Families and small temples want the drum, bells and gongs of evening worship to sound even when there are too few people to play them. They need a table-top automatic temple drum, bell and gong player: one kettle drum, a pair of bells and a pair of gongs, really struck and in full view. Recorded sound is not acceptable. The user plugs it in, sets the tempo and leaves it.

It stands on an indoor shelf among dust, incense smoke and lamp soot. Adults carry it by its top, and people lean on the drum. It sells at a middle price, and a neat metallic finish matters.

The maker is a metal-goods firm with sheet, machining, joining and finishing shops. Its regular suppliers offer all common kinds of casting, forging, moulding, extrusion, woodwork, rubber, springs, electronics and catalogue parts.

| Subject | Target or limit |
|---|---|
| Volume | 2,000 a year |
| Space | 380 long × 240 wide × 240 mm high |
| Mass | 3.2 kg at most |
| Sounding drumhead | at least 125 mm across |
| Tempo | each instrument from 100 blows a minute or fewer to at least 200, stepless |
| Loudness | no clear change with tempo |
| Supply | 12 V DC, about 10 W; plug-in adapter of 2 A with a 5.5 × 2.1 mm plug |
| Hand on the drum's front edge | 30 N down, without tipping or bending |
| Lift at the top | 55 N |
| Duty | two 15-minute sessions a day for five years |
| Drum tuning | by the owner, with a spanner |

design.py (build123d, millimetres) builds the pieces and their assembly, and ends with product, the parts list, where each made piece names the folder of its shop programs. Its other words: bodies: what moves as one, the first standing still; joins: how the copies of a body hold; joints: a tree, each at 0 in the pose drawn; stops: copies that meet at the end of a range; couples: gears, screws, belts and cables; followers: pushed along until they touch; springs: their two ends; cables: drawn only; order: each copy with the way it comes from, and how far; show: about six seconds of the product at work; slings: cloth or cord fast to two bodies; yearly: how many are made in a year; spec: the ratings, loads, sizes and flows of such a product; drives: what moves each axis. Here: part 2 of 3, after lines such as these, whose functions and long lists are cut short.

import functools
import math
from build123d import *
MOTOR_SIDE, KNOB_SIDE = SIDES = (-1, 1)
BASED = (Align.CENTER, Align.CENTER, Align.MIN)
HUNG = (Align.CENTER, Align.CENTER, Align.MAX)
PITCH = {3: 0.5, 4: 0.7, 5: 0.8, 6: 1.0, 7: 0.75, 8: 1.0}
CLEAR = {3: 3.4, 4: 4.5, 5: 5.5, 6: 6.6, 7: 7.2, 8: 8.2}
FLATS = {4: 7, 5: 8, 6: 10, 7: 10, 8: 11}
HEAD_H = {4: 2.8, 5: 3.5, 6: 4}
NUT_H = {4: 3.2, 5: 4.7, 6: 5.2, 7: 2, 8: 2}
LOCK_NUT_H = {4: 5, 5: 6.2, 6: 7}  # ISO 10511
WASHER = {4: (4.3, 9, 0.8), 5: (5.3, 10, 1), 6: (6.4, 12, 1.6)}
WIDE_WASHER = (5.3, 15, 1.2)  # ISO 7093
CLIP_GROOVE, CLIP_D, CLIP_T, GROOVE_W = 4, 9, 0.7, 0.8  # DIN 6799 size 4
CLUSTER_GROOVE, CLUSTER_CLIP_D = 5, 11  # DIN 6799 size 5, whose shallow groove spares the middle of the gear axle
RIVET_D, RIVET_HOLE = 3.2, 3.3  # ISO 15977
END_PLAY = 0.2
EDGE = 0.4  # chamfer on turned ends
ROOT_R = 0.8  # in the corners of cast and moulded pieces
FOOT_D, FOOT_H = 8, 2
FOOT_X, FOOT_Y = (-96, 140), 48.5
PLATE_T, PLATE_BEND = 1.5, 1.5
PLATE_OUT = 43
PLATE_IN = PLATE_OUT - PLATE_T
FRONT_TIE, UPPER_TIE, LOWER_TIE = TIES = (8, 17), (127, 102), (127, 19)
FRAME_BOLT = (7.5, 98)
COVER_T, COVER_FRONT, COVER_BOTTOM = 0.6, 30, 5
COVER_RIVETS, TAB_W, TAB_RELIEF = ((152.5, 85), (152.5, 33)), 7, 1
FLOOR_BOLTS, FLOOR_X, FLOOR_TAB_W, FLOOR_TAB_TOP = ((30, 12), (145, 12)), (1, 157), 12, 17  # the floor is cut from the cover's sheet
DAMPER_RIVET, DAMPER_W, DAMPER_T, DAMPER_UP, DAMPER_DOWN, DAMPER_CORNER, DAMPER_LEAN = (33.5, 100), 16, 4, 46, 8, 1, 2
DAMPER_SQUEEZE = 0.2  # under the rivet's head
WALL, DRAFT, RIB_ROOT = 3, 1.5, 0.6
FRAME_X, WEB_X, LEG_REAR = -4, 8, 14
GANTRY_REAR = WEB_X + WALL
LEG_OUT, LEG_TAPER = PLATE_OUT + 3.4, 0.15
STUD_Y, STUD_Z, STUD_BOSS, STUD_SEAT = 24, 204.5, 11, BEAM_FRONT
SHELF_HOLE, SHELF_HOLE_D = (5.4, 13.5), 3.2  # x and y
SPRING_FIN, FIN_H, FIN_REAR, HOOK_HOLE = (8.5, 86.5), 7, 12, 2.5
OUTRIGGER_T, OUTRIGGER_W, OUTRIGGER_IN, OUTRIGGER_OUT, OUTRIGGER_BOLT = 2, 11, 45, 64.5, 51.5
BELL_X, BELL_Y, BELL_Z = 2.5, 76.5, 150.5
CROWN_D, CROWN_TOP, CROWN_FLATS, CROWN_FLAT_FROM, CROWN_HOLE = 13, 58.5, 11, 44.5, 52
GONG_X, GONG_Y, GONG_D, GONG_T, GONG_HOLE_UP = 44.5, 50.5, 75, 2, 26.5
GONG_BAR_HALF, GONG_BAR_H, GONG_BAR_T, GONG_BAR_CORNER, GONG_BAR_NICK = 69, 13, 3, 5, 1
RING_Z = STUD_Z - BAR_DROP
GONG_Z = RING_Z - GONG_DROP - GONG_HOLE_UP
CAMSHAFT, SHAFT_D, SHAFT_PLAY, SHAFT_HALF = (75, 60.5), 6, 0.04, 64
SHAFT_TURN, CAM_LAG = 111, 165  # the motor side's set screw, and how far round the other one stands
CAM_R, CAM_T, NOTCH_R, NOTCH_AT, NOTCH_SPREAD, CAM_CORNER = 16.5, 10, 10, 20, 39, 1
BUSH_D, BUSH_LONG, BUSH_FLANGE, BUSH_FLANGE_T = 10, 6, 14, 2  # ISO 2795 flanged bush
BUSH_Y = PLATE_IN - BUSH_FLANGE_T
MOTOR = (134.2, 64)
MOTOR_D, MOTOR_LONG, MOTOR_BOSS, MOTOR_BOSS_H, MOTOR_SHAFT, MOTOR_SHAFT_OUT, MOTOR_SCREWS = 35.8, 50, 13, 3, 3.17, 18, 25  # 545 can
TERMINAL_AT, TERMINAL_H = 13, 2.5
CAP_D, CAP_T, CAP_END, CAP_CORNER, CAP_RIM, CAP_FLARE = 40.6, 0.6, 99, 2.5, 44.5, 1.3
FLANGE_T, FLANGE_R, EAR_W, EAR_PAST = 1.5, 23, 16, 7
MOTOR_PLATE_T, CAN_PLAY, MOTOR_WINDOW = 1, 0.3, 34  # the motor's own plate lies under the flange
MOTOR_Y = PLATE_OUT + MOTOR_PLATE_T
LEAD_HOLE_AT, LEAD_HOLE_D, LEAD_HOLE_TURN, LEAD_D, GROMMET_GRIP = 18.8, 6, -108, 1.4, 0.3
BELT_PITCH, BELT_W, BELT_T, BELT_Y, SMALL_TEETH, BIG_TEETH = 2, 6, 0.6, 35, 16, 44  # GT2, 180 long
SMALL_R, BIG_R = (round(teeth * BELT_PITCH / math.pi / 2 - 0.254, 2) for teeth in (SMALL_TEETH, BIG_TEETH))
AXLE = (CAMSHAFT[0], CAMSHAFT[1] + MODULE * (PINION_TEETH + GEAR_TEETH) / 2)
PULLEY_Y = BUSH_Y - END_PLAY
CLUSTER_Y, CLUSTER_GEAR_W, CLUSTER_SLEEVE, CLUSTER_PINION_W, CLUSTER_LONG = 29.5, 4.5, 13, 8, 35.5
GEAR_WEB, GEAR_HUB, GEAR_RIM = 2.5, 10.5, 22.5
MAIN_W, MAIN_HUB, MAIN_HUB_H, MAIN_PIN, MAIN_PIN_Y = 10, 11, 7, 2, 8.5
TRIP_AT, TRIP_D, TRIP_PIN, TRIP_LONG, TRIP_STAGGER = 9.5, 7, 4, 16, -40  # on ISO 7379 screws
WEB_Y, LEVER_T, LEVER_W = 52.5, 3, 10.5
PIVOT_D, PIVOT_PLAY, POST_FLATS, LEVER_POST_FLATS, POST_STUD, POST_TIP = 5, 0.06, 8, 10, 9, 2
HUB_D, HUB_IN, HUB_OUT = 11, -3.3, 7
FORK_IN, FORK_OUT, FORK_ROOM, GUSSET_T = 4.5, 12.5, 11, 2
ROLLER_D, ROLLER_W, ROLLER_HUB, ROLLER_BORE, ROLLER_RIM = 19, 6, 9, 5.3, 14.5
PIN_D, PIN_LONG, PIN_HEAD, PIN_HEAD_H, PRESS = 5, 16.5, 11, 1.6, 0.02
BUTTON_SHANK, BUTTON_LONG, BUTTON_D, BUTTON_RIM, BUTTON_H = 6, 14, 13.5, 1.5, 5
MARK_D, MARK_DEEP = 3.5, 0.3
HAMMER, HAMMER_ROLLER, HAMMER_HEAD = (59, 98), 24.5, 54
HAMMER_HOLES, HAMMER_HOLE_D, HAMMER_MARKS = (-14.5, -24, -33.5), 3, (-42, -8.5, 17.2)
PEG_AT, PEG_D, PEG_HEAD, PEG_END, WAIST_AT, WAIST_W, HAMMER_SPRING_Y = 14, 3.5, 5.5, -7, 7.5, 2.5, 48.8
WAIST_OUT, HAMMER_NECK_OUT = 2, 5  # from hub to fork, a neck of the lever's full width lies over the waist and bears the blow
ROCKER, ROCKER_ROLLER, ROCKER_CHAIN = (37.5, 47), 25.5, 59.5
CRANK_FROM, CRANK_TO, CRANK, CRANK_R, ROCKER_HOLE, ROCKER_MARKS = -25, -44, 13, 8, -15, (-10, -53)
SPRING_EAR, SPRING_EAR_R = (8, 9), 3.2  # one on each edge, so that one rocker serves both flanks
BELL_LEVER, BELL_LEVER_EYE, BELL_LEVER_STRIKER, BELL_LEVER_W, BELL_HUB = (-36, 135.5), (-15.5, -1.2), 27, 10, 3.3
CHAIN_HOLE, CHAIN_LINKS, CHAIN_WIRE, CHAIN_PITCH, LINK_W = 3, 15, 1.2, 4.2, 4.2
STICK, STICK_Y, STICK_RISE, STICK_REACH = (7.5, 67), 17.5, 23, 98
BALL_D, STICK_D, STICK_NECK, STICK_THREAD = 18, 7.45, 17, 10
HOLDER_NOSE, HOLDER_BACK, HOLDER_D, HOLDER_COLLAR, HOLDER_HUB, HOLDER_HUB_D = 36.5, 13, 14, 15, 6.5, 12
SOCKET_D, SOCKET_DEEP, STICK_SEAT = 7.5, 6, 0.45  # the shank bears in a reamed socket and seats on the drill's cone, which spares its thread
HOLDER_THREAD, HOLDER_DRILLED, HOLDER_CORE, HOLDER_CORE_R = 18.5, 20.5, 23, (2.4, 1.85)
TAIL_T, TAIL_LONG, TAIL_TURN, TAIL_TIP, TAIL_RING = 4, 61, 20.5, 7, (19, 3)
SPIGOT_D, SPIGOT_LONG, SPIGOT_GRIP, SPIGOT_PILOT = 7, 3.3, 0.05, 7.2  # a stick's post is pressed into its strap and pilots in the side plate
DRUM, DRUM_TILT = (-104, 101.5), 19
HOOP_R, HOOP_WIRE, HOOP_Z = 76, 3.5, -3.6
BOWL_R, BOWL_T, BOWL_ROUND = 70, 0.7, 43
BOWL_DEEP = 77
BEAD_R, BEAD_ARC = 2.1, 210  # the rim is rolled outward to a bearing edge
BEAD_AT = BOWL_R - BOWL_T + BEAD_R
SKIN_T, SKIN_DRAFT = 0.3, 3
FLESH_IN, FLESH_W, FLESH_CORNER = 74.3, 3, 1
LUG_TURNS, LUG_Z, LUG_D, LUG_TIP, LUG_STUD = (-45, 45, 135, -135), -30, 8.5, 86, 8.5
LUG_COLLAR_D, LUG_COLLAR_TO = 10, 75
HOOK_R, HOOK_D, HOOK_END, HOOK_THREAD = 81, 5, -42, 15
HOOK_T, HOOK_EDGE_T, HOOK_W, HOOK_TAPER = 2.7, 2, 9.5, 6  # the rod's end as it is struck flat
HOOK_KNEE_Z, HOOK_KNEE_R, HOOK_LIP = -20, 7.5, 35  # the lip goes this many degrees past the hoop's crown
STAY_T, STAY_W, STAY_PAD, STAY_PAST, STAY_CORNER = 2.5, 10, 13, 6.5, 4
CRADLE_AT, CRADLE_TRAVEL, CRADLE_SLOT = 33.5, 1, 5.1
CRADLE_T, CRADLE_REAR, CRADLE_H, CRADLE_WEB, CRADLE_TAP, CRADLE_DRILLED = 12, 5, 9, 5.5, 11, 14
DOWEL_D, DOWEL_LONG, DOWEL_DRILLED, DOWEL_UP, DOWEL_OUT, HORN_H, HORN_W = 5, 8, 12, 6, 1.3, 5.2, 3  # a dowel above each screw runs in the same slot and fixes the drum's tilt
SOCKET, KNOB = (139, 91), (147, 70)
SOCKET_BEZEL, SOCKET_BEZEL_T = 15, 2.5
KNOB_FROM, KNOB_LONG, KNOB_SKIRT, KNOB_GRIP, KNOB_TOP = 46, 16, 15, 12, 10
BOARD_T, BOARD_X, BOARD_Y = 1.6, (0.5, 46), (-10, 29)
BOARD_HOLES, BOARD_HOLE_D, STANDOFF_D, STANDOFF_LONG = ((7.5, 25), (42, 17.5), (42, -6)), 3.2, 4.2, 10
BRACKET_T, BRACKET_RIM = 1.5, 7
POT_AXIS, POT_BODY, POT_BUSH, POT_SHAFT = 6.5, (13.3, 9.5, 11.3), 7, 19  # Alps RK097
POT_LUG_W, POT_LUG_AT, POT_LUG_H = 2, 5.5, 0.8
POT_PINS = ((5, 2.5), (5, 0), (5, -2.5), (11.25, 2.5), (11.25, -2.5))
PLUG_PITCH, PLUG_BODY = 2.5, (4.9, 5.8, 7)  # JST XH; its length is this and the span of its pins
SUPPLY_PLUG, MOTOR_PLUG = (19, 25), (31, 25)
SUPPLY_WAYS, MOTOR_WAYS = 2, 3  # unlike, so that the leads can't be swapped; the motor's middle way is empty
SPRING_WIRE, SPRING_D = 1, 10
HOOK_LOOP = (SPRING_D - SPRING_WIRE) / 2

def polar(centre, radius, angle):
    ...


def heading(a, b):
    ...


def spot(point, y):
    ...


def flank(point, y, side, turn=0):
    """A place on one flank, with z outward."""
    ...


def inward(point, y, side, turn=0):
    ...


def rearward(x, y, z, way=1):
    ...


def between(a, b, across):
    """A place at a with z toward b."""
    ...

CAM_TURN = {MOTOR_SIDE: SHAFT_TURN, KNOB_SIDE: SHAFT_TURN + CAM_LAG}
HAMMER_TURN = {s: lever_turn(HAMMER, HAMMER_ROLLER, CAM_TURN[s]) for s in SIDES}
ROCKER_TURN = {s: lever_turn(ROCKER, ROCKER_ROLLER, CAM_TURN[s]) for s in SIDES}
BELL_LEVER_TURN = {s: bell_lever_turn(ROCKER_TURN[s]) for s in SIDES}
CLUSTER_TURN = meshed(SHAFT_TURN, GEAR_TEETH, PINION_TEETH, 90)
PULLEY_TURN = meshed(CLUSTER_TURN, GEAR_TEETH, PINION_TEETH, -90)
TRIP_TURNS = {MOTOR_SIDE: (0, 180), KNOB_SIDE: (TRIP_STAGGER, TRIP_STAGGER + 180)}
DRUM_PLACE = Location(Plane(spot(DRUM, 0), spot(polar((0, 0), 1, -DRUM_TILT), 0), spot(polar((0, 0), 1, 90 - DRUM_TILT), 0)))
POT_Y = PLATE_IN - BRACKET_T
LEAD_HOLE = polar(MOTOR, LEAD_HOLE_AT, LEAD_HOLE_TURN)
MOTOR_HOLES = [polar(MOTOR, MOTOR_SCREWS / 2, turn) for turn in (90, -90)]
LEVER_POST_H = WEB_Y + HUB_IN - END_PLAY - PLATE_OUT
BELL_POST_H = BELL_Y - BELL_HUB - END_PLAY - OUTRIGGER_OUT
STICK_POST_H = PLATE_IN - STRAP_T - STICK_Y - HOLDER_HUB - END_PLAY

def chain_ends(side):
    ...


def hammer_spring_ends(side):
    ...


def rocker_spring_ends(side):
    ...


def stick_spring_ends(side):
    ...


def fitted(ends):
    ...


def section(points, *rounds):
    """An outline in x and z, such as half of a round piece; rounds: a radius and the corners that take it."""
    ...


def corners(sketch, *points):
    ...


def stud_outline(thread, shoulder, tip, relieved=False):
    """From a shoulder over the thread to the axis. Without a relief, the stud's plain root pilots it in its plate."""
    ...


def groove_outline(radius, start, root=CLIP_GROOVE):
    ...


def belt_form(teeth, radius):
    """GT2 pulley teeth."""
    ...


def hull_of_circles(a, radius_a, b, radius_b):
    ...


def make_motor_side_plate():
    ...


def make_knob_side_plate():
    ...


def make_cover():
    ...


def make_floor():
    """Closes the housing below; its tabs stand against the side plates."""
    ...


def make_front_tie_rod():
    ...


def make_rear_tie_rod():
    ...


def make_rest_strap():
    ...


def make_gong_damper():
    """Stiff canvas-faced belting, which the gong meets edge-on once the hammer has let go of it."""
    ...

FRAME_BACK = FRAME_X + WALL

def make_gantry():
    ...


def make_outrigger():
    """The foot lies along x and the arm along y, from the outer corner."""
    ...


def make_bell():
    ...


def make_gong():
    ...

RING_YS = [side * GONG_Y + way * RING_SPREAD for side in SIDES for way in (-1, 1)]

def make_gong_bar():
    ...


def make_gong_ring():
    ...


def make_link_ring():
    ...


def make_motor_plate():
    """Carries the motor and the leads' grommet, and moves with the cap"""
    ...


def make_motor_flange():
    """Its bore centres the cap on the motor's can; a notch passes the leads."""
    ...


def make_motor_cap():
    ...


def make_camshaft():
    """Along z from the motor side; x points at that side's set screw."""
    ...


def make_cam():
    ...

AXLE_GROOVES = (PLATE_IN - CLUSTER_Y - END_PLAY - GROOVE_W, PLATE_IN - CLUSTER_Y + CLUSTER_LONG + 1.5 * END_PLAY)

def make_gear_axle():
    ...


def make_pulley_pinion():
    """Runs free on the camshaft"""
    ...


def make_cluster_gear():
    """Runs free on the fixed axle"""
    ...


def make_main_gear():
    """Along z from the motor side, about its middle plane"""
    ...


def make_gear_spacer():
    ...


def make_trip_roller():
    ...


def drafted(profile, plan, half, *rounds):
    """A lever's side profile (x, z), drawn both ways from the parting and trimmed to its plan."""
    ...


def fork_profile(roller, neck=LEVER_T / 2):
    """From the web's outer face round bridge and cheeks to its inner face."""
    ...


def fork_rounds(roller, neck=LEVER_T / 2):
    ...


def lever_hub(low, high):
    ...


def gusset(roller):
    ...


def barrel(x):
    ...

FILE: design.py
def hammer_casting():
    t, roof = LEVER_T / 2, (LEVER_W / 2, WAIST_OUT)
    profile = [(-HAMMER_HEAD, -t), (-HAMMER_HEAD, t), (0, t), (0, HAMMER_NECK_OUT), *fork_profile(HAMMER_ROLLER, HAMMER_NECK_OUT)]
    recess = revolve(section([(0, -t), (LEVER_W / 2, -t), roof, (0, WAIST_OUT + LEVER_W / 2 * math.tan(math.radians(2 * DRAFT)))], (ROOT_R, roof)), Axis.Z)
    with BuildPart() as hammer:
        add(drafted(profile, hull_of_circles((-HAMMER_HEAD, 0), LEVER_W / 2, (HAMMER_ROLLER, 0), LEVER_W / 2), LEVER_W / 2 + 0.5, *fork_rounds(HAMMER_ROLLER, HAMMER_NECK_OUT)))
        with Locations(*[(WAIST_AT, way * (WAIST_W + LEVER_W) / 2) for way in (-1, 1)]):
            add(recess, mode=Mode.SUBTRACT)  # cored out to a rib, with room for the spring's last coil
        add(lever_hub(HUB_IN, HUB_OUT))
        extrude(gusset(HAMMER_ROLLER), GUSSET_T / 2, both=True)
        add(barrel(-HAMMER_HEAD))
        with Locations((PEG_AT, 0, PEG_END)):
            Cylinder(PEG_D / 2, -PEG_END, align=BASED)
            Cylinder(PEG_HEAD / 2, 1.5, align=BASED)
    return hammer.part


HAMMER_MARK_PLACES = [(x, 0, (FORK_OUT + LEVER_T if x > 0 else LEVER_T / 2) - MARK_DEEP) for x in HAMMER_MARKS]


def make_hammer():
    with BuildPart() as hammer:
        add(hammer_casting())
        with Locations((0, 0), (HAMMER_ROLLER, 0)):
            Hole(PIVOT_D / 2)
        with Locations(*[(x, 0) for x in HAMMER_HOLES]):
            Hole(HAMMER_HOLE_D / 2)
        with Locations(*HAMMER_MARK_PLACES):
            Cylinder(MARK_D / 2, 1, align=BASED, mode=Mode.SUBTRACT)
        with Locations(Location((-HAMMER_HEAD, 0, 0), (90, 0, 0))):
            Hole(BUTTON_SHANK / 2)
    return hammer.part


def rocker_casting():
    t, nose = LEVER_T / 2, -ROCKER_CHAIN - LEVER_W
    crank = [(CRANK_FROM, 0), (CRANK_TO, CRANK), (nose, CRANK)]
    profile = [(x - 0.5, z - t) for x, z in crank] + [(x + 0.5, z + t) for x, z in crank[::-1]] + fork_profile(ROCKER_ROLLER)
    with BuildPart() as rocker:
        add(drafted(profile, hull_of_circles((-ROCKER_CHAIN, 0), BELL_LEVER_W / 2, (ROCKER_ROLLER, 0), LEVER_W / 2), LEVER_W / 2 + 0.5, *fork_rounds(ROCKER_ROLLER), (CRANK_R, *profile[:2], *profile[4:6])))
        add(lever_hub(HUB_IN, HUB_OUT))
        extrude(gusset(ROCKER_ROLLER), GUSSET_T / 2, both=True)
        x, y = SPRING_EAR
        add(drafted([(0, 0.1 - t), (2 * x, 0.1 - t), (2 * x, t - 0.1), (0, t - 0.1)], hull_of_circles((x, -y), SPRING_EAR_R, (x, y), SPRING_EAR_R), y + SPRING_EAR_R + 1))
    return rocker.part


ROCKER_HOOK_HOLES = [(ROCKER_HOLE, 0), SPRING_EAR, (SPRING_EAR[0], -SPRING_EAR[1])]
ROCKER_MARK_PLACES = [(x, 0, LEVER_T / 2 - MARK_DEEP + CRANK * (x < CRANK_TO)) for x in ROCKER_MARKS]


def make_rocker():
    with BuildPart() as rocker:
        add(rocker_casting())
        with Locations((0, 0), (ROCKER_ROLLER, 0)):
            Hole(PIVOT_D / 2)
        with Locations((-ROCKER_CHAIN, 0)):
            Hole(CHAIN_HOLE / 2)
        with Locations(*ROCKER_HOOK_HOLES):
            Hole(HOOK_HOLE / 2)
        with Locations(*ROCKER_MARK_PLACES):
            Cylinder(MARK_D / 2, 1, align=BASED, mode=Mode.SUBTRACT)
    return rocker.part


def bell_lever_casting():
    t, nose, r = LEVER_T / 2, BELL_LEVER_EYE[0] - BELL_LEVER_W, BELL_LEVER_W / 2
    with BuildSketch() as plan:
        add(hull_of_circles((BELL_LEVER_EYE[0], 0), r, (BELL_LEVER_STRIKER, 0), r))
        with Locations(*[(BELL_LEVER_STRIKER / 2 + 3, way * (r + 3.5)) for way in (-1, 1)]):
            Circle(5, mode=Mode.SUBTRACT)
    with BuildPart() as lever:
        add(drafted([(nose, -t), (BELL_LEVER_STRIKER, -t), (BELL_LEVER_STRIKER, t), (nose, t)], plan.sketch, BELL_LEVER_W))
        add(lever_hub(-BELL_HUB, BELL_HUB))
        add(barrel(BELL_LEVER_STRIKER))
    return lever.part


def make_bell_lever():
    with BuildPart() as lever:
        add(bell_lever_casting())
        Hole(PIVOT_D / 2)
        with Locations(BELL_LEVER_EYE):
            Hole(CHAIN_HOLE / 2)
        with Locations(Location((BELL_LEVER_STRIKER, 0, 0), (90, 0, 0))):
            Hole(BUTTON_SHANK / 2)
    return lever.part


def button_outline():
    """From the shank's end to where the dome begins."""
    r, head = (BUTTON_SHANK + PRESS) / 2, BUTTON_D / 2
    return [(0, -BUTTON_LONG), (r - EDGE, -BUTTON_LONG), (r, EDGE - BUTTON_LONG), (r, 0), (head - EDGE, 0), (head, EDGE), (head, BUTTON_RIM)]


def make_button():
    """The head's underside is on z = 0."""
    with BuildPart() as button:
        with BuildSketch(Plane.XZ):
            with BuildLine():
                Polyline((0, BUTTON_H), *button_outline())
                TangentArc((0, BUTTON_H), button_outline()[-1], tangent=(1, 0))
            make_face()
        revolve(axis=Axis.Z)
    return button.part


def pin_outline():
    r, head = (PIN_D + PRESS) / 2, PIN_HEAD / 2
    return [(0, -PIN_LONG), (r - EDGE, -PIN_LONG), (r, EDGE - PIN_LONG), (r, 0), (head - EDGE, 0), (head, EDGE), (head, PIN_HEAD_H - EDGE), (head - EDGE, PIN_HEAD_H), (0, PIN_HEAD_H)]


def make_roller_pin():
    with BuildPart() as pin:
        revolve(section(pin_outline()), Axis.Z)
    return pin.part


ROLLER_HALF = (FORK_OUT - FORK_IN) / 2 - END_PLAY


def make_roller():
    with BuildPart() as roller:
        hub, rim, w, web = ROLLER_HUB / 2, ROLLER_RIM / 2, ROLLER_W / 2, GEAR_WEB / 2
        half = [(ROLLER_BORE / 2, ROLLER_HALF), (hub, ROLLER_HALF), (hub + 0.2, web), (rim - 0.2, web), (rim, w), (ROLLER_D / 2 - EDGE, w), (ROLLER_D / 2, w - EDGE)]
        outline = half + [(r, -z) for r, z in half[::-1]]
        revolve(section(outline, (ROOT_R, *(p for p in outline if abs(p[1]) == web))), Axis.Z)
    return roller.part


def journal_outline(shoulder, hub):
    """From a post's shoulder over its journal and clip groove to the axis."""
    r, groove = (PIVOT_D - PIVOT_PLAY) / 2, shoulder + hub + 2 * END_PLAY
    tip = groove + GROOVE_W + POST_TIP
    return [(r, shoulder), *groove_outline(r, groove), (r, tip - EDGE), (r - EDGE, tip), (0, tip)]


def tap_drilled(thread, tapped):
    return tapped + 1.5 * PITCH[thread] + 0.1


SPIGOT = [((SPIGOT_D + SPIGOT_GRIP) / 2 - inset, z) for inset, z in ((EDGE, -SPIGOT_LONG), (0, EDGE - SPIGOT_LONG), (0, 0))]


def post(flats, height, hub, thread, tapped=0, spigot=()):
    """A hexagon post that stands on z = 0, with a stud below or a tapped hole, which may begin in a spigot."""
    corner, flat, end = flats / math.sqrt(3), flats / 2, -SPIGOT_LONG if spigot else 0
    foot = [(0, end + tapped), (thread / 2, end + tapped), (thread / 2, end), *spigot] if tapped else stud_outline(thread, 0, -POST_STUD)[::-1]
    with BuildPart() as part:
        revolve(section(foot + [(flat, 0), (corner + 0.1, EDGE), (corner + 0.1, height - EDGE), (flat, height)] + journal_outline(height, hub)), Axis.Z)
        with BuildSketch():
            RegularPolygon(flat, 6, major_radius=False)
        extrude(amount=4 * (height + hub), both=True, mode=Mode.INTERSECT)
        if tapped:
            core = (thread - PITCH[thread]) / 2
            drilled = end + tap_drilled(thread, tapped)
            revolve(section([(0, end), (core, end), (core, drilled), (0, drilled + 0.6 * core)]), Axis.Z, mode=Mode.SUBTRACT)
    return part.part


BELL_POST_TAP, STICK_POST_TAP = 5.2, 10


def make_lever_post():
    return post(LEVER_POST_FLATS, LEVER_POST_H, HUB_OUT - HUB_IN, 4)


def make_bell_post():
    return post(POST_FLATS, BELL_POST_H, 2 * BELL_HUB, 4, BELL_POST_TAP)


def make_stick_post():
    return post(LEVER_POST_FLATS, STICK_POST_H, 2 * HOLDER_HUB, 5, STICK_POST_TAP, SPIGOT)


TAIL_CORNER = polar((0, 0), TAIL_LONG, TAIL_TURN)


def holder_casting():
    """Parts on z = 0; a slide cores the stick's hole."""
    r = HOLDER_D / 2
    with BuildPart() as holder:
        with BuildSketch() as body:
            nose = [(-HOLDER_NOSE, 0), (-HOLDER_NOSE, HOLDER_COLLAR / 2), (3.5 - HOLDER_NOSE, HOLDER_COLLAR / 2), (4.5 - HOLDER_NOSE, r)]
            Polygon(*nose, (-HOLDER_BACK - 2, r), (3 - HOLDER_BACK, TAIL_T / 2 - 0.5), (3 - HOLDER_BACK, 0), align=None)
            fillet(corners(body, nose[1]), 2.5)
        revolve(axis=Axis.X)
        with BuildSketch() as tail:
            knee, heel = (TAIL_RING[0], TAIL_RING[1] + 4.5), polar(TAIL_CORNER, TAIL_TIP, TAIL_TURN - 115)
            Polygon((-HOLDER_BACK - 3, -5), (TAIL_RING[0], -4), heel, TAIL_CORNER, knee, (0, 5), (-HOLDER_BACK - 3, 5), align=None)
            fillet(corners(tail, TAIL_CORNER, heel), 1)
            with Locations(TAIL_RING):
                Circle(SHELF_HOLE_D / 2, mode=Mode.SUBTRACT)
        extrude(amount=TAIL_T / 2, both=True)
        with BuildSketch():
            Circle(HOLDER_HUB_D / 2)
        extrude(amount=HOLDER_HUB, both=True, taper=DRAFT)
        with Locations(Location((-HOLDER_NOSE, 0, 0), (0, 90, 0))):
            Cone(*HOLDER_CORE_R, HOLDER_CORE, align=BASED, mode=Mode.SUBTRACT)
    return holder.part


def make_stick_holder():
    with BuildPart() as holder:
        add(holder_casting())
        Hole(PIVOT_D / 2)
        with Locations(Location((-HOLDER_NOSE, 0, 0), (0, 90, 0))):
            Cylinder(3, HOLDER_THREAD, align=BASED, mode=Mode.SUBTRACT)
            Cylinder(2.5, HOLDER_DRILLED, align=BASED, mode=Mode.SUBTRACT)
            Cylinder(SOCKET_D / 2, SOCKET_DEEP, align=BASED, mode=Mode.SUBTRACT)
            with Locations((0, 0, SOCKET_DEEP)):
                Cone(SOCKET_D / 2, 3, STICK_SEAT, align=BASED, mode=Mode.SUBTRACT)
    return holder.part


STICK_LONG = STICK_REACH - HOLDER_NOSE + SOCKET_DEEP
NECK_R = ((BALL_D / 2) ** 2 - (STICK_D / 2) ** 2 - STICK_NECK**2) / (STICK_D - BALL_D)  # the cove that runs from the shank into the ball
NECK_FROM = STICK_LONG - STICK_NECK
NECK_TO = polar((0, STICK_LONG), BALL_D / 2, heading((0, STICK_LONG), (STICK_D / 2 + NECK_R, NECK_FROM)))


def make_drumstick():
    """Its shoulder is on z = 0."""
    with BuildPart() as stick:
        with BuildSketch(Plane.XZ):
            with BuildLine():
                tip = (0, STICK_LONG + BALL_D / 2)
                Polyline(tip, *stud_outline(6, -STICK_SEAT, -STICK_THREAD, relieved=True)[::-1], (3, -STICK_SEAT), (STICK_D / 2, 0), (STICK_D / 2, NECK_FROM))
                TangentArc((STICK_D / 2, NECK_FROM), NECK_TO, tangent=(0, 1))
                ThreePointArc(NECK_TO, (BALL_D / 2, STICK_LONG), tip)
            make_face()
        revolve(axis=Axis.Z)
    return stick.part


def spring(ends):
    """The coils as a plain tube, with a hook at each end; the hooks' wires lie on z = 0 and on the fitted length"""
    long, neck = fitted(ends), 2 * HOOK_LOOP
    with BuildPart() as coil:
        with Locations((0, 0, neck)):
            Cylinder(SPRING_D / 2, long - 2 * neck, align=BASED)
        Hole(SPRING_D / 2 - SPRING_WIRE)
        for tip, way in ((0, 1), (long, -1)):
            root, side = tip + way * (neck + 1), tip + way * HOOK_LOOP
            with BuildLine(Plane.XZ) as path:
                Line((HOOK_LOOP, root), (HOOK_LOOP, side))
                ThreePointArc((HOOK_LOOP, side), (0, tip), (-HOOK_LOOP, side))
            with BuildSketch(Plane.XY.offset(root)):
                with Locations((HOOK_LOOP, 0)):
                    Circle(SPRING_WIRE / 2 - 0.01)
            sweep(path=path.line)
        Box(2 * SPRING_D, 2 * SPRING_D, long, align=BASED, mode=Mode.INTERSECT)
    return coil.part


# The springs of the two flanks are the same part; they are listed apart because the cams hold them at different lengths
def make_motor_side_hammer_spring():
    return spring(hammer_spring_ends(MOTOR_SIDE))


def make_knob_side_hammer_spring():
    return spring(hammer_spring_ends(KNOB_SIDE))


def make_motor_side_rocker_spring():
    return spring(rocker_spring_ends(MOTOR_SIDE))


def make_knob_side_rocker_spring():
    return spring(rocker_spring_ends(KNOB_SIDE))


def make_stick_spring():
    return spring(stick_spring_ends(MOTOR_SIDE))


# Drum
BOWL_H = BOWL_DEEP - SKIN_T
FLESH_TOP = HOOP_Z - HOOP_WIRE / 2


def bowl_section():
    bead, heel = (BEAD_AT, BOWL_H - BEAD_R), (BOWL_R - BOWL_ROUND, BOWL_ROUND)
    with BuildSketch(Plane.XZ) as wall:
        with BuildLine():
            for inset in (0, BOWL_T):
                Line((0, inset), (heel[0], inset))
                CenterArc(heel, BOWL_ROUND - inset, -90, 90)
                Line((BOWL_R - inset, heel[1]), (BOWL_R - inset, bead[1]))
                CenterArc(bead, BEAD_R - BOWL_T + inset, 180, -BEAD_ARC)
            Line((0, 0), (0, BOWL_T))
            Line(*[polar(bead, r, 180 - BEAD_ARC) for r in (BEAD_R - BOWL_T, BEAD_R)])
        make_face()
    return wall.sketch


def make_bowl():
    """Its bottom is on z = 0."""
    with BuildPart() as bowl:
        revolve(bowl_section(), Axis.Z)
        Cylinder(CLEAR[6] / 2, 4 * BOWL_T, mode=Mode.SUBTRACT)
        for turn in LUG_TURNS[:2]:
            with Locations(Pos(0, 0, BOWL_DEEP + LUG_Z) * Rot(0, 0, turn) * Rot(0, 90, 0)):
                Hole(CLEAR[5] / 2)
    return bowl.part


def skin_face(inset, edge):
    """The film's outer face less the inset: over the bead, down inside the ring, under it and up its outside to this edge."""
    lean, floor = math.tan(math.radians(SKIN_DRAFT)), FLESH_TOP - FLESH_W - inset
    inner, outer = FLESH_IN - inset, FLESH_IN + FLESH_W + inset
    shoulder, trough = (BEAD_AT + BEAD_R + SKIN_T - inset, -inset), [(inner, floor), (outer, floor)]
    with BuildLine() as face:
        FilletPolyline((0, -inset), shoulder, *trough, (outer + (edge - floor) * lean, edge), radius=[BEAD_R + SKIN_T - inset, FLESH_CORNER + inset, FLESH_CORNER + inset])
    return face.line


def make_drum_head():
    with BuildPart() as head:
        with BuildSketch(Plane.XZ):
            with BuildLine():
                faces = [skin_face(inset, FLESH_TOP) for inset in (0, SKIN_T)]
                add(faces)
                for end in (0, -1):
                    Line(*[face.vertices().sort_by(Axis.X)[end] for face in faces])
            make_face()
        revolve(axis=Axis.Z)
    return head.part


def make_head_ring():
    with BuildPart() as ring:
        with BuildSketch(Plane.XZ):
            with Locations((FLESH_IN, 0)):
                RectangleRounded(FLESH_W, FLESH_W, FLESH_CORNER, align=(Align.MIN, Align.CENTER))
        revolve(axis=Axis.Z)
    return ring.part


def make_hoop():
    with BuildPart() as hoop:
        Torus(HOOP_R, HOOP_WIRE / 2)
    return hoop.part


HOOK_CURL = (HOOP_WIRE + HOOK_T) / 2 + 0.03
HOOK_EYE = (HOOP_R - HOOK_R, HOOP_Z)
HOOK_KNEE = (0, HOOK_KNEE_Z)
HOOK_LEAN = heading(HOOK_KNEE, HOOK_EYE) - math.degrees(math.asin(HOOK_CURL / math.dist(HOOK_KNEE, HOOK_EYE))) - 90
HOOK_WRAP = 90 + HOOK_LIP - HOOK_LEAN
HOOK_KNEE_FROM = HOOK_KNEE_Z - HOOK_KNEE_R * math.tan(math.radians(HOOK_LEAN / 2))
HOOK_KNEE_TO = polar((-HOOK_KNEE_R, HOOK_KNEE_FROM), HOOK_KNEE_R, HOOK_LEAN)
HOOK_BACK = math.dist(HOOK_KNEE_TO, polar(HOOK_EYE, HOOK_CURL, HOOK_LEAN))


def hook_flat():
    """Thickest where the dies part."""
    with BuildSketch() as flat:
        half = [(HOOK_EDGE_T / 2, -HOOK_W / 2), (HOOK_T / 2, 0), (HOOK_EDGE_T / 2, HOOK_W / 2)]
        Polygon(*half, *[(-x, y) for x, y in half[::-1]], align=None)
        fillet([v for v in flat.vertices() if abs(v.Y) > 1], ROOT_R)
    return flat.sketch


def make_hook():
    """One rod: threaded below, flattened above, and curled over the hoop."""
    knee = Plane(spot(HOOK_KNEE_TO, 0), spot(polar((0, 0), 1, HOOK_LEAN), 0), spot(polar((0, 0), 1, 90 + HOOK_LEAN), 0))
    with BuildPart() as hook:
        with BuildSketch(Plane.XY.offset(HOOK_KNEE_FROM)) as rod:
            Circle(HOOK_D / 2)
        extrude(amount=HOOK_END - HOOK_KNEE_FROM)
        revolve(rod.sketch, Axis((-HOOK_KNEE_R, 0, HOOK_KNEE_FROM), (0, -1, 0)), HOOK_LEAN)
        with BuildSketch(knee):
            Circle(HOOK_D / 2)
        with BuildSketch(knee.offset(HOOK_TAPER)) as flat:
            add(hook_flat())
        loft()
        extrude(flat.sketch, HOOK_BACK - HOOK_TAPER)
        with BuildSketch(knee.offset(HOOK_BACK)):
            add(hook_flat())
        revolve(axis=Axis(spot(HOOK_EYE, 0), (0, -1, 0)), revolution_arc=HOOK_WRAP)
    return hook.part


HOOK_BORE = HOOK_D + 0.3


def lug_outline(seat):
    r, long = LUG_D / 2, LUG_TIP - seat
    collar = [(LUG_COLLAR_D / 2, 0), (LUG_COLLAR_D / 2, LUG_COLLAR_TO - seat), (r, LUG_COLLAR_TO - seat)]
    return stud_outline(5, 0, BOWL_R - seat - LUG_STUD, relieved=True)[::-1] + collar + [(r, long - EDGE), (r - EDGE, long), (0, long)]


def lug(seat):
    with BuildPart() as part:
        revolve(section(lug_outline(seat)), Axis.Z)
        with Locations(Location((0, 0, HOOK_R - seat), (0, 90, 0))):
            Hole(HOOK_BORE / 2)
    return part.part


def make_front_lug():
    return lug(BOWL_R)


def make_rear_lug():
    return lug(BOWL_R + STAY_T)


STAY_FLAT = BOWL_R - BOWL_ROUND
STAY_RISE = BOWL_DEEP + LUG_Z - BOWL_ROUND


def stay_pad():
    with BuildSketch() as pad:
        Circle(STAY_PAD)
        Rectangle(CRADLE_AT + CRADLE_REAR - 2, 2 * STAY_PAD, align=(Align.MIN, Align.CENTER))
        for turn in LUG_TURNS[:2]:
            with Locations(Rot(0, 0, turn)):
                Rectangle(STAY_FLAT, STAY_W, align=(Align.MIN, Align.CENTER))
        Circle(CLEAR[6] / 2, mode=Mode.SUBTRACT)
    return pad.sketch


def make_drum_stay():
    """The bowl sits on z = 0; two arms follow it up to the rear lugs."""
    with BuildPart() as stay:
        extrude(stay_pad(), -STAY_T)
        for turn in LUG_TURNS[:2]:
            along = polar((0, 0), 1, turn)
            with BuildSketch(Plane((0, 0, 0), (*along, 0), (along[1], -along[0], 0))):
                with Locations((STAY_FLAT, BOWL_ROUND)):
                    Circle(BOWL_ROUND + STAY_T)
                    Circle(BOWL_ROUND, mode=Mode.SUBTRACT)
                    Rectangle(BOWL_R, BOWL_R, align=(Align.MIN, Align.MAX), mode=Mode.INTERSECT)
            extrude(amount=STAY_W / 2, both=True)
            with BuildSketch(Plane((BOWL_R * along[0], BOWL_R * along[1], BOWL_ROUND), (0, 0, 1), (*along, 0))) as eye:
                Rectangle(STAY_RISE + STAY_PAST, STAY_W, align=(Align.MIN, Align.CENTER))
                fillet(eye.vertices().group_by(Axis.X)[-1], STAY_CORNER)
                with Locations((STAY_RISE, 0)):
                    Circle(CLEAR[5] / 2, mode=Mode.SUBTRACT)
            extrude(amount=STAY_T)
    return stay.part


DOWEL_AT = polar((0, 0), DOWEL_UP, -DRUM_TILT)  # up the bar's end and through its thickness, from the screw


def cradle_outline():
    """The stay lies on its top; a horn at each end takes the dowel."""
    top, heel = CRADLE_H / 2, PLATE_IN - CRADLE_DRILLED - 2
    half = [(heel - CRADLE_H + CRADLE_WEB, top - CRADLE_WEB), (heel, -top), (PLATE_IN, -top), (PLATE_IN, top + HORN_H), (PLATE_IN - HORN_W, top + HORN_H), (PLATE_IN - HORN_W - HORN_H, top)]
    with BuildSketch() as outline:
        Polygon(*half, *[(-x, y) for x, y in half[::-1]], align=None)
    return outline.sketch


def make_cradle_bar():
    """The screws' axis is x."""
    core, r = (5 - PITCH[5]) / 2, DOWEL_D / 2
    tapped = revolve(section([(0, 0), (2.5, 0), (2.5, CRADLE_TAP), (core, CRADLE_TAP), (core, CRADLE_DRILLED), (0, CRADLE_DRILLED + 0.6 * core)]), Axis.Z)
    reamed = revolve(section([(0, 0), (r, 0), (r, DOWEL_DRILLED), (0, DOWEL_DRILLED + 0.6 * r)]), Axis.Z)
    with BuildPart() as bar:
        extrude(Plane.XY.offset(CRADLE_REAR) * cradle_outline(), -CRADLE_T)
        for hole, place in ((tapped, (0, 0)), (reamed, DOWEL_AT)):
            with Locations(*[Location((side * PLATE_IN, *place), (0, -side * 90, 0)) for side in SIDES]):
                add(hole, mode=Mode.SUBTRACT)
    return bar.part


# Speed control
def pin_span(ways):
    return (ways - 1) * PLUG_PITCH


SUPPLY_PINS, MOTOR_PINS = ([(x - pin_span(ways) / 2 + k * PLUG_PITCH, y) for k in range(ways)] for (x, y), ways in ((SUPPLY_PLUG, SUPPLY_WAYS), (MOTOR_PLUG, MOTOR_WAYS)))


def make_speed_board():
    """The potentiometer's axis lies over x"""
    with BuildPart() as board:
        with BuildSketch():
            with Locations((BOARD_X[0], BOARD_Y[0])):
                Rectangle(BOARD_X[1] - BOARD_X[0], BOARD_Y[1] - BOARD_Y[0], align=Align.MIN)
            with Locations(*POT_PINS, *SUPPLY_PINS, *MOTOR_PINS):
                Circle(0.5, mode=Mode.SUBTRACT)
            with Locations(*BOARD_HOLES):
                Circle(BOARD_HOLE_D / 2, mode=Mode.SUBTRACT)
        extrude(amount=BOARD_T)
    return board.part


BRACKET_BEND = (BRACKET_T, 2 * BRACKET_T - STANDOFF_LONG)  # the bend's axis, as the board's x and z


def bracket_shelf():
    """Under the board, as its x and y."""
    with BuildSketch() as shelf:
        with Locations((BRACKET_BEND[0], BOARD_Y[0])):
            Rectangle(BOARD_X[1] - BRACKET_BEND[0], BOARD_Y[1] - BOARD_Y[0], align=Align.MIN)
        fillet(shelf.vertices().group_by(Axis.X)[-1], 2)
        with Locations(*BOARD_HOLES):
            Circle(STANDOFF_D / 2, mode=Mode.SUBTRACT)
    return shelf.sketch


def bracket_wall():
    """Against the side plate, as the board's y and z."""
    pot, foot = (0, BOARD_T + POT_AXIS), BRACKET_BEND[1]
    socket = (KNOB[1] - SOCKET[1], pot[1] + SOCKET[0] - KNOB[0])
    low, top, waist = socket[0] - BRACKET_RIM, pot[1] + BRACKET_RIM, socket[1] + BRACKET_RIM
    edge = [(BOARD_Y[1], waist), (BRACKET_RIM, top), (-BRACKET_RIM, top), (socket[0] + BRACKET_RIM, waist), (low, waist), (low, foot)]
    with BuildSketch() as wall:
        Polygon((BOARD_Y[1], foot), *edge, align=None)
        fillet(corners(wall, *edge), 2)
        with Locations(socket):
            Circle(CLEAR[8] / 2, mode=Mode.SUBTRACT)
        with Locations(pot):
            Circle(CLEAR[7] / 2, mode=Mode.SUBTRACT)
            Rectangle(POT_LUG_W + 0.2, POT_LUG_AT + 0.2, align=(Align.CENTER, Align.MAX), mode=Mode.SUBTRACT)
    return wall.sketch


def make_board_bracket():
    """In the board's coordinates. The nuts of potentiometer and socket clamp it to the side plate"""
    with BuildPart() as bracket:
        extrude(Plane.XY.offset(-STANDOFF_LONG) * bracket_shelf(), BRACKET_T)
        extrude(Plane.YZ * bracket_wall(), -BRACKET_T)
        with BuildSketch(Plane.XZ.offset(-BOARD_Y[1])):
            with Locations(BRACKET_BEND):
                Circle(2 * BRACKET_T)
                Circle(BRACKET_T, mode=Mode.SUBTRACT)
                Rectangle(4 * BRACKET_T, 4 * BRACKET_T, align=Align.MAX, mode=Mode.INTERSECT)
        extrude(amount=BOARD_Y[1] - BOARD_Y[0])
    return bracket.part

# Bought parts
def hexagon(thread, height):
    flat, corner = FLATS[thread] / 2, FLATS[thread] / math.sqrt(3) + 0.05
    with BuildPart() as prism:
        revolve(section([(0, 0), (flat, 0), (corner, corner - flat), (corner, height - corner + flat), (flat, height), (0, height)]), Axis.Z)
        with BuildSketch():
            RegularPolygon(flat, 6, major_radius=False)
        extrude(amount=height, mode=Mode.INTERSECT)
    return prism.part


def make_bolt(thread, length):
    with BuildPart() as bolt:
        add(hexagon(thread, HEAD_H[thread]))
        Cylinder(thread / 2, length, align=HUNG)
        chamfer(bolt.edges().sort_by(Axis.Z)[0], 0.12 * thread)
    return bolt.part


def make_nut(thread):
    with BuildPart() as nut:
        add(hexagon(thread, NUT_H[thread]))
        Hole(thread / 2)
    return nut.part


def make_lock_nut(thread):
    with BuildPart() as nut:
        add(hexagon(thread, NUT_H[thread]))
        with Locations((0, 0, NUT_H[thread])):
            Cone(0.47 * FLATS[thread], 0.4 * FLATS[thread], LOCK_NUT_H[thread] - NUT_H[thread], align=BASED)
        Hole(thread / 2)
    return nut.part


def make_washer(bore, outside, thick):
    with BuildPart() as washer:
        Cylinder(outside / 2, thick, align=BASED)
        Hole(bore / 2)
    return washer.part


def make_socket_screw(thread, length, head=0, head_h=0, key=2, shoulder=0):
    """Cap screw, shoulder screw or, without a head, set screw."""
    top = shoulder + head_h
    with BuildPart() as screw:
        Cylinder(thread / 2, length, align=HUNG)
        chamfer(screw.edges().sort_by(Axis.Z)[0], 0.12 * thread)
        if shoulder:
            Cylinder(TRIP_PIN / 2, shoulder, align=BASED)
        if head:
            with Locations((0, 0, shoulder)):
                Cylinder(head / 2, head_h, align=BASED)
            chamfer(screw.edges().sort_by(Axis.Z)[-1], EDGE)
        with BuildSketch(Plane.XY.offset(top)):
            RegularPolygon(key / 2, 6, major_radius=False)
        extrude(amount=-0.7 * key, mode=Mode.SUBTRACT)
    return screw.part


def make_clip(groove=CLIP_GROOVE, outside=CLIP_D):
    with BuildPart() as clip:
        with BuildSketch():
            Circle(outside / 2)
            Circle(groove / 2, mode=Mode.SUBTRACT)
            Rectangle(outside, 0.8 * groove, align=(Align.MIN, Align.CENTER), mode=Mode.SUBTRACT)
        extrude(amount=CLIP_T)
    return clip.part


def make_rivet(grip):
    r = RIVET_D / 2
    with BuildPart() as rivet:
        revolve(section([(0.9, 1), (r + 0.6, 0.9), (2 * r, 0.3), (2 * r, 0), (r, 0), (r, -grip), (r + 0.6, -grip), (r + 0.6, -grip - 1.5), (r, -grip - 2.5), (0, -grip - 2.5), (0, -1), (0.9, -1)]), Axis.Z)
    return rivet.part


def make_foot():
    with BuildPart() as foot:
        Cone(0.42 * FOOT_D, FOOT_D / 2, FOOT_H, align=HUNG)
    return foot.part


def make_bush():
    with BuildPart() as bush:
        Cylinder(BUSH_FLANGE / 2, BUSH_FLANGE_T, align=BASED)
        Cylinder(BUSH_D / 2 + 0.02, BUSH_LONG, align=BASED)
        chamfer(bush.edges().sort_by(Axis.Z)[-1], EDGE)
        Hole(SHAFT_D / 2)
    return bush.part


def make_grommet():
    """Lines the leads' hole from inside"""
    with BuildPart() as grommet:
        Cylinder((LEAD_HOLE_D + GROMMET_GRIP) / 2, MOTOR_PLATE_T, align=BASED)
        Cylinder(LEAD_HOLE_D / 2 + 1.5, 1.5, align=HUNG)
        Hole(LEAD_HOLE_D / 2 - 0.8)
    return grommet.part


def make_gear_pin():
    """As it sits, sprung in from 2.3 mm; its slit is left out"""
    with BuildPart() as pin:
        Cylinder((MAIN_PIN + PRESS) / 2, MAIN_HUB - 1, align=BASED)
        Hole(0.3 * MAIN_PIN)
    return pin.part


def make_dowel():
    with BuildPart() as dowel:
        Cylinder((DOWEL_D + PRESS) / 2, DOWEL_LONG, align=BASED)
        chamfer(dowel.edges().filter_by(GeomType.CIRCLE), 0.5)
    return dowel.part


def make_standoff():
    with BuildPart() as standoff:
        Cylinder(STANDOFF_D / 2, STANDOFF_LONG, align=BASED)
        Hole(1.5)
    return standoff.part


def make_motor():
    """The face is on z = 0, the shaft points to +z."""
    with BuildPart() as motor:
        Cylinder(MOTOR_D / 2, MOTOR_LONG, align=HUNG)
        fillet(motor.edges().filter_by(GeomType.CIRCLE), 1)
        with Locations((0, 0, -MOTOR_LONG - MOTOR_BOSS_H)):
            Cylinder(MOTOR_BOSS / 2, MOTOR_LONG + 2 * MOTOR_BOSS_H, align=BASED)
        with Locations((0, 0, -MOTOR_LONG)), PolarLocations(TERMINAL_AT, 2, 90 - LEAD_HOLE_TURN):
            Box(0.5, 2.8, TERMINAL_H, align=HUNG)
        with Locations((0, 0, -MOTOR_LONG)):
            Cylinder(MOTOR_SHAFT / 2 + 0.02, 2 * MOTOR_LONG, align=BASED, mode=Mode.SUBTRACT)
        with PolarLocations(MOTOR_SCREWS / 2, 2, 90):
            Cylinder(1.5, 5, align=HUNG, mode=Mode.SUBTRACT)
    return motor.part


def make_motor_shaft():
    with BuildPart() as shaft:
        with Locations((0, 0, -MOTOR_LONG)):
            Cylinder(MOTOR_SHAFT / 2, MOTOR_LONG + MOTOR_SHAFT_OUT, align=BASED)
    return shaft.part


PULLEY_SCREW_Z = BELT_W / 2 + 4


def make_motor_pulley():
    """The belt's middle is on z = 0."""
    with BuildPart() as pulley:
        half = BELT_W / 2 + 0.5
        extrude(belt_form(SMALL_TEETH, SMALL_R), half, both=True)
        with Locations((0, 0, -half)):
            Cylinder(MOTOR_BOSS / 2, 1, align=HUNG)
        with Locations((0, 0, half)):
            Cylinder(MOTOR_BOSS / 2, 6.5, align=BASED)
        Hole(MOTOR_SHAFT / 2 + 0.01)
        with Locations(Location((0, 0, PULLEY_SCREW_Z), (0, 90, 0))):
            Cylinder(1.5, MOTOR_BOSS, align=BASED, mode=Mode.SUBTRACT)
    return pulley.part


def make_belt():
    """Its back; the teeth are left plain"""
    with BuildPart() as belt:
        with BuildSketch():
            add(hull_of_circles(CAMSHAFT, BIG_R + BELT_T, MOTOR, SMALL_R + BELT_T))
            add(hull_of_circles(CAMSHAFT, BIG_R, MOTOR, SMALL_R), mode=Mode.SUBTRACT)
        extrude(amount=BELT_W / 2, both=True)
    return belt.part


def make_chain():
    """Along z from the middle of an end wire."""
    long = CHAIN_PITCH + CHAIN_WIRE
    with BuildPart() as link:
        with BuildSketch(Plane.XZ, mode=Mode.PRIVATE) as outline:
            SlotOverall(long, LINK_W, rotation=90)
        path = outline.sketch.wire()
        with BuildSketch(Plane(path @ 0, z_dir=path % 0)):
            Circle(CHAIN_WIRE / 2 - 0.01)
        sweep(path=path)
    with BuildPart() as chain:
        with Locations(*[Location((0, 0, long / 2 + k * CHAIN_PITCH), (0, 0, 90 * (k % 2))) for k in range(CHAIN_LINKS)]):
            add(link.part)
        with Locations(*[(0, 0, CHAIN_WIRE / 2 + k * CHAIN_PITCH) for k in range(1, CHAIN_LINKS)]):
            Box(CHAIN_WIRE / 3, CHAIN_WIRE / 3, CHAIN_WIRE / 2)
    return chain.part


def make_power_socket():
    rim = (SOCKET_BEZEL / 2, SOCKET_BEZEL_T)
    with BuildPart() as socket:
        revolve(section([(2.8, rim[1]), rim, (rim[0], 0), (4, 0), (4, -8), (3.25, -8), (3.25, -13), (0, -13), (0, 0), (1.05, 0), (1.05, -7.5), (2.8, -7.5)], (1.5, rim)), Axis.Z)
    return socket.part


def make_potentiometer():
    """In the board's coordinates."""
    with BuildPart() as pot:
        with Locations((0, 0, BOARD_T)):
            Box(*POT_BODY, align=(Align.MIN, Align.CENTER, Align.MIN))
        with Locations(*[(x, y, -1.5) for x, y in POT_PINS]):
            Cylinder(0.45, BOARD_T + 1.5, align=BASED)
        with Locations(Location((0, 0, BOARD_T + POT_AXIS), (0, -90, 0))):
            Cylinder(3.5, POT_BUSH, align=BASED)
            Cylinder(3.02, POT_BUSH, align=BASED, mode=Mode.SUBTRACT)
        with Locations((0, 0, BOARD_T + POT_AXIS - POT_LUG_AT)):
            Box(POT_LUG_H, POT_LUG_W, POT_LUG_W / 2, align=(Align.MAX, Align.CENTER, Align.MIN))
    return pot.part


def make_pot_shaft():
    with BuildPart() as shaft:
        Cylinder(3, POT_SHAFT, align=BASED)
        chamfer(shaft.edges().sort_by(Axis.Z)[-1], EDGE)
    return shaft.part


def make_knob():
    with BuildPart() as knob:
        bush, shaft = POT_Y + POT_BUSH + 0.5 - KNOB_FROM, POT_Y + POT_SHAFT - KNOB_FROM
        revolve(section([(4, 0), (KNOB_SKIRT / 2, 0), (KNOB_SKIRT / 2, 3), (KNOB_GRIP / 2, 4.5), (KNOB_TOP / 2, KNOB_LONG), (0, KNOB_LONG), (0, shaft), (2.98, shaft), (2.98, bush), (4, bush)]), Axis.Z)
        with Locations((0, 0, 5)), PolarLocations(KNOB_GRIP / 2 - 0.1, 12):
            Cylinder(0.7, 9, align=BASED, mode=Mode.SUBTRACT)
    return knob.part


def make_knob_cap():
    with BuildPart() as cap:
        Cylinder(KNOB_TOP / 2 - 0.2, 1.5, align=BASED)
        fillet(cap.edges().sort_by(Axis.Z)[-1], 0.6)
    return cap.part


PLUG_ROOM, PLUG_GRIP = (3.3, 4.2, 5), 0.04


def make_board_socket(ways):
    with BuildPart() as socket:
        Box(PLUG_BODY[0] + pin_span(ways), *PLUG_BODY[1:], align=BASED)
        with Locations((0, 0, PLUG_BODY[2])):
            Box(PLUG_ROOM[0] + pin_span(ways), *PLUG_ROOM[1:], align=HUNG, mode=Mode.SUBTRACT)
        with GridLocations(PLUG_PITCH, 0, ways, 1):
            Cylinder(0.4, BOARD_T + 1.5, align=HUNG)
    return socket.part


def make_plug(ways):
    with BuildPart() as plug:
        Box(PLUG_ROOM[0] + pin_span(ways), PLUG_ROOM[1] + PLUG_GRIP, PLUG_ROOM[2], align=HUNG)
        Box(PLUG_BODY[0] + pin_span(ways), PLUG_ROOM[1], 2.5, align=BASED)
    return plug.part


# Places that several pieces share
def hammer_at(side):
    return flank(HAMMER, WEB_Y, side, HAMMER_TURN[side])


def rocker_at(side):
    return flank(ROCKER, WEB_Y, side, ROCKER_TURN[side])


def bell_lever_at(side):
    return flank(BELL_LEVER, -side * BELL_Y, MOTOR_SIDE, BELL_LEVER_TURN[side])


def stick_at(side):
    return flank(STICK, -side * STICK_Y, MOTOR_SIDE, -STICK_RISE)


def lug_at(turn, radius):
    return DRUM_PLACE * Rot(0, 0, turn) * Pos(radius, 0, LUG_Z) * Rot(0, 90, 0)


def chain_at(side):
    """Its end links stand square to their rings."""
    top, bottom = chain_ends(side)
    return between(top, bottom, (bottom - top).cross(Vector(0, 1, 0)))


def ring_at(centre, along):
    """A ring through a hole that lies across the machine; its gap faces the middle plane."""
    gap = Vector(0, -centre.Y, 0)
    return Location(Plane(centre, gap, gap.cross(along)))


FORKS = [(hammer_at(s), HAMMER_ROLLER) for s in SIDES] + [(rocker_at(s), ROCKER_ROLLER) for s in SIDES]
ROLLER_PLACES = [place * Pos(arm, 0, (FORK_IN + FORK_OUT) / 2) for place, arm in FORKS]
TRIP_PLACES = [flank(polar(CAMSHAFT, TRIP_AT, SHAFT_TURN + turn), MAIN_W / 2, s) for s in SIDES for turn in TRIP_TURNS[s]]
HOOK_PLACES = [DRUM_PLACE * Rot(0, 0, turn) * Pos(HOOK_R, 0, 0) for turn in LUG_TURNS]
LEVER_PIVOTS = [(pivot, s) for pivot in (HAMMER, ROCKER) for s in SIDES]
LEG_SEAT = LEG_OUT - LEG_TAPER * (FRAME_BOLT[0] - FLATS[5] / 2 - FRAME_BACK) / (LEG_REAR - FRAME_BACK)
SHAFT_PLACE = inward(CAMSHAFT, 0, MOTOR_SIDE, SHAFT_TURN)
PULLEY_PLACE = inward(MOTOR, BELT_Y, MOTOR_SIDE, 90)
ON_FLANGE = MOTOR_Y + FLANGE_T
TIE_SEATS = {(UPPER_TIE, MOTOR_SIDE): ON_FLANGE + WIDE_WASHER[2], (LOWER_TIE, MOTOR_SIDE): ON_FLANGE + WASHER[5][2]}
BAR_FRONT = GONG_X - GONG_BAR_T / 2

if __name__ == "__main__":
    nut_m4, nut_m5, nut_m6, clip, dowel, standoff = make_nut(4), make_nut(5), make_nut(6), make_clip(), make_dowel(), make_standoff()
    lock_m4, lock_m5, washer_m4, washer_m6 = make_lock_nut(4), make_lock_nut(5), make_washer(*WASHER[4]), make_washer(*WASHER[6])
    foot, bush, rear_tie_rod, damper, outrigger = make_foot(), make_bush(), make_rear_tie_rod(), make_gong_damper(), make_outrigger()
    bell, gong, gong_ring, link_ring, chain, cam = make_bell(), make_gong(), make_gong_ring(), make_link_ring(), make_chain(), make_cam()
    hammer, rocker, bell_lever, button, roller, roller_pin = make_hammer(), make_rocker(), make_bell_lever(), make_button(), make_roller(), make_roller_pin()
    lever_post, bell_post, stick_post, holder, drumstick = make_lever_post(), make_bell_post(), make_stick_post(), make_stick_holder(), make_drumstick()
    strap, stick_spring, trip_roller = make_rest_strap(), make_stick_spring(), make_trip_roller()
    hook, front_lug, rear_lug = make_hook(), make_front_lug(), make_rear_lug()
    trip_screw, cam_screw, cradle_screw = make_socket_screw(3, 7, 7, 3, 2, TRIP_LONG), make_socket_screw(4, 10), make_socket_screw(5, 10, 8.5, 5, 4)
    motor_screw, frame_bolt, spring_bolt, stud = make_socket_screw(3, 5, 5.7, 1.65), make_bolt(5, 12), make_bolt(4, 16), make_bolt(6, 60)
    bell_bolt, outrigger_bolt, post_bolt, floor_bolt = make_bolt(4, 25), make_bolt(4, 10), make_bolt(4, 6), make_bolt(4, 8)
    cover_rivet, damper_rivet = make_rivet(PLATE_T + COVER_T), make_rivet(PLATE_T + DAMPER_T - DAMPER_SQUEEZE)
    assembly = Compound(children=[
        Location() * make_motor_side_plate(),  # Motor side plate-1
        Location() * make_knob_side_plate(),  # Knob side plate-1
        Location() * make_cover(),  # Cover-1
        *[flank(p, PLATE_OUT + COVER_T, s) * cover_rivet for s in SIDES for p in COVER_RIVETS],  # Cover rivet
        Location() * make_floor(),  # Floor-1
        *[inward(p, PLATE_IN - COVER_T, s) * nut_m4 for s in SIDES for p in FLOOR_BOLTS],  # Floor nut
        *[flank(p, PLATE_OUT, s) * floor_bolt for s in SIDES for p in FLOOR_BOLTS],  # Floor bolt
        *[Pos(x, s * FOOT_Y, FOOT_H) * foot for s in SIDES for x in FOOT_X],  # Foot
        inward(FRONT_TIE, PLATE_IN, MOTOR_SIDE) * make_front_tie_rod(),  # Front tie rod-1
        *[inward(p, PLATE_IN, MOTOR_SIDE) * rear_tie_rod for p in (UPPER_TIE, LOWER_TIE)],  # Rear tie rod
        flank(LOWER_TIE, ON_FLANGE, MOTOR_SIDE) * make_washer(*WASHER[5]),  # Tie washer-1
        flank(UPPER_TIE, ON_FLANGE, MOTOR_SIDE) * make_washer(*WIDE_WASHER),  # Slot washer-1
        *[flank(p, TIE_SEATS.get((p, s), PLATE_OUT), s) * nut_m5 for s in SIDES for p in TIES],  # Tie nut
        *[flank(DAMPER_RIVET, PLATE_OUT, s, 90 + DAMPER_LEAN) * damper for s in SIDES],  # Gong damper
        *[flank(DAMPER_RIVET, PLATE_OUT + DAMPER_T - DAMPER_SQUEEZE, s) * damper_rivet for s in SIDES],  # Damper rivet
        Location() * make_gantry(),  # Gantry-1
        *[flank(p, LEG_SEAT, s) * frame_bolt for p in (FRAME_BOLT, STICK) for s in SIDES],  # Frame bolt
        *[inward(FRAME_BOLT, PLATE_IN, s) * lock_m5 for s in SIDES],  # Frame nut
        *[Location(Plane((FRAME_X, s * OUTRIGGER_OUT, BELL_LEVER[1]), (0, -s, 0), (0, 0, -s))) * outrigger for s in SIDES],  # Outrigger
        *[rearward(FRAME_X - OUTRIGGER_T, s * OUTRIGGER_BOLT, BELL_LEVER[1], -1) * washer_m4 for s in SIDES],  # Outrigger washer
        *[rearward(FRAME_X - OUTRIGGER_T - WASHER[4][2], s * OUTRIGGER_BOLT, BELL_LEVER[1], -1) * outrigger_bolt for s in SIDES],  # Outrigger bolt
        *[rearward(FRAME_BACK, s * OUTRIGGER_BOLT, BELL_LEVER[1]) * nut_m4 for s in SIDES],  # Outrigger nut
        *[Pos(BELL_X, s * BELL_Y, BELL_Z) * bell for s in SIDES],  # Bell
        *[rearward(GANTRY_REAR, s * BELL_Y, BELL_Z + CROWN_HOLE) * bell_bolt for s in SIDES],  # Bell bolt
        *[rearward(BELL_X - CROWN_FLATS / 2, s * BELL_Y, BELL_Z + CROWN_HOLE, -1) * nut_m4 for s in SIDES],  # Bell nut
        *[rearward(STUD_SEAT, s * STUD_Y, STUD_Z, -1) * washer_m6 for s in SIDES],  # Stud washer
        *[rearward(STUD_SEAT - WASHER[6][2], s * STUD_Y, STUD_Z, -1) * stud for s in SIDES],  # Gong stud
        *[rearward(x, s * STUD_Y, STUD_Z) * nut_m6 for x in (GANTRY_REAR, BAR_FRONT - NUT_H[6], BAR_FRONT + GONG_BAR_T) for s in SIDES],  # Stud nut
        rearward(BAR_FRONT, 0, STUD_Z) * make_gong_bar(),  # Gong bar-1
        *[Location(Plane((GONG_X, y, RING_Z), (-1, 0, 0), (0, 1, 0))) * gong_ring for y in RING_YS],  # Gong ring
        *[rearward(GONG_X - GONG_T / 2, s * GONG_Y, GONG_Z) * gong for s in SIDES],  # Gong
        flank(MOTOR, PLATE_OUT, MOTOR_SIDE) * make_motor_plate(),  # Motor plate-1
        inward(MOTOR, MOTOR_Y, MOTOR_SIDE) * make_motor(),  # Motor-1
        inward(MOTOR, MOTOR_Y, MOTOR_SIDE) * make_motor_shaft(),  # Motor shaft-1
        *[inward(p, PLATE_OUT, MOTOR_SIDE) * motor_screw for p in MOTOR_HOLES],  # Motor screw
        flank(LEAD_HOLE, PLATE_OUT, MOTOR_SIDE) * make_grommet(),  # Grommet-1
        flank(MOTOR, MOTOR_Y, MOTOR_SIDE) * make_motor_flange(),  # Motor flange-1
        inward(MOTOR, CAP_END, MOTOR_SIDE) * make_motor_cap(),  # Motor cap-1
        PULLEY_PLACE * make_motor_pulley(),  # Motor pulley-1
        PULLEY_PLACE * Location((MOTOR_SHAFT / 2 + 4, 0, PULLEY_SCREW_Z), (0, 90, 0)) * make_socket_screw(3, 4, key=1.5),  # Pulley screw-1
        flank((0, 0), BELT_Y, MOTOR_SIDE) * make_belt(),  # Belt-1
        inward(CAMSHAFT, PULLEY_Y, MOTOR_SIDE, PULLEY_TURN) * make_pulley_pinion(),  # Pulley pinion-1
        inward(AXLE, PLATE_IN, MOTOR_SIDE) * make_gear_axle(),  # Gear axle-1
        *[flank(AXLE, PLATE_OUT, s) * nut_m4 for s in SIDES],  # Axle nut
        inward(AXLE, PLATE_IN - AXLE_GROOVES[0] - 0.05, MOTOR_SIDE, -90) * clip,  # Axle clip-1
        inward(AXLE, PLATE_IN - AXLE_GROOVES[1] - 0.05, MOTOR_SIDE, -90) * make_clip(CLUSTER_GROOVE, CLUSTER_CLIP_D),  # Cluster clip-1
        inward(AXLE, CLUSTER_Y, MOTOR_SIDE, CLUSTER_TURN) * make_cluster_gear(),  # Cluster gear-1
        *[flank(CAMSHAFT, BUSH_Y, s) * bush for s in SIDES],  # Bush
        SHAFT_PLACE * make_camshaft(),  # Camshaft-1
        SHAFT_PLACE * make_main_gear(),  # Main gear-1
        SHAFT_PLACE * Location(((1 - MAIN_HUB) / 2, 0, MAIN_PIN_Y), (0, 90, 0)) * make_gear_pin(),  # Gear pin-1
        SHAFT_PLACE * Pos(0, 0, MAIN_W / 2 + MAIN_HUB_H) * make_gear_spacer(),  # Gear spacer-1
        *[place * Pos(0, 0, END_PLAY) * trip_roller for place in TRIP_PLACES],  # Trip roller
        *[place * trip_screw for place in TRIP_PLACES],  # Trip screw
        *[flank(CAMSHAFT, SHAFT_HALF - CAM_T, s, CAM_TURN[s]) * cam for s in SIDES],  # Cam
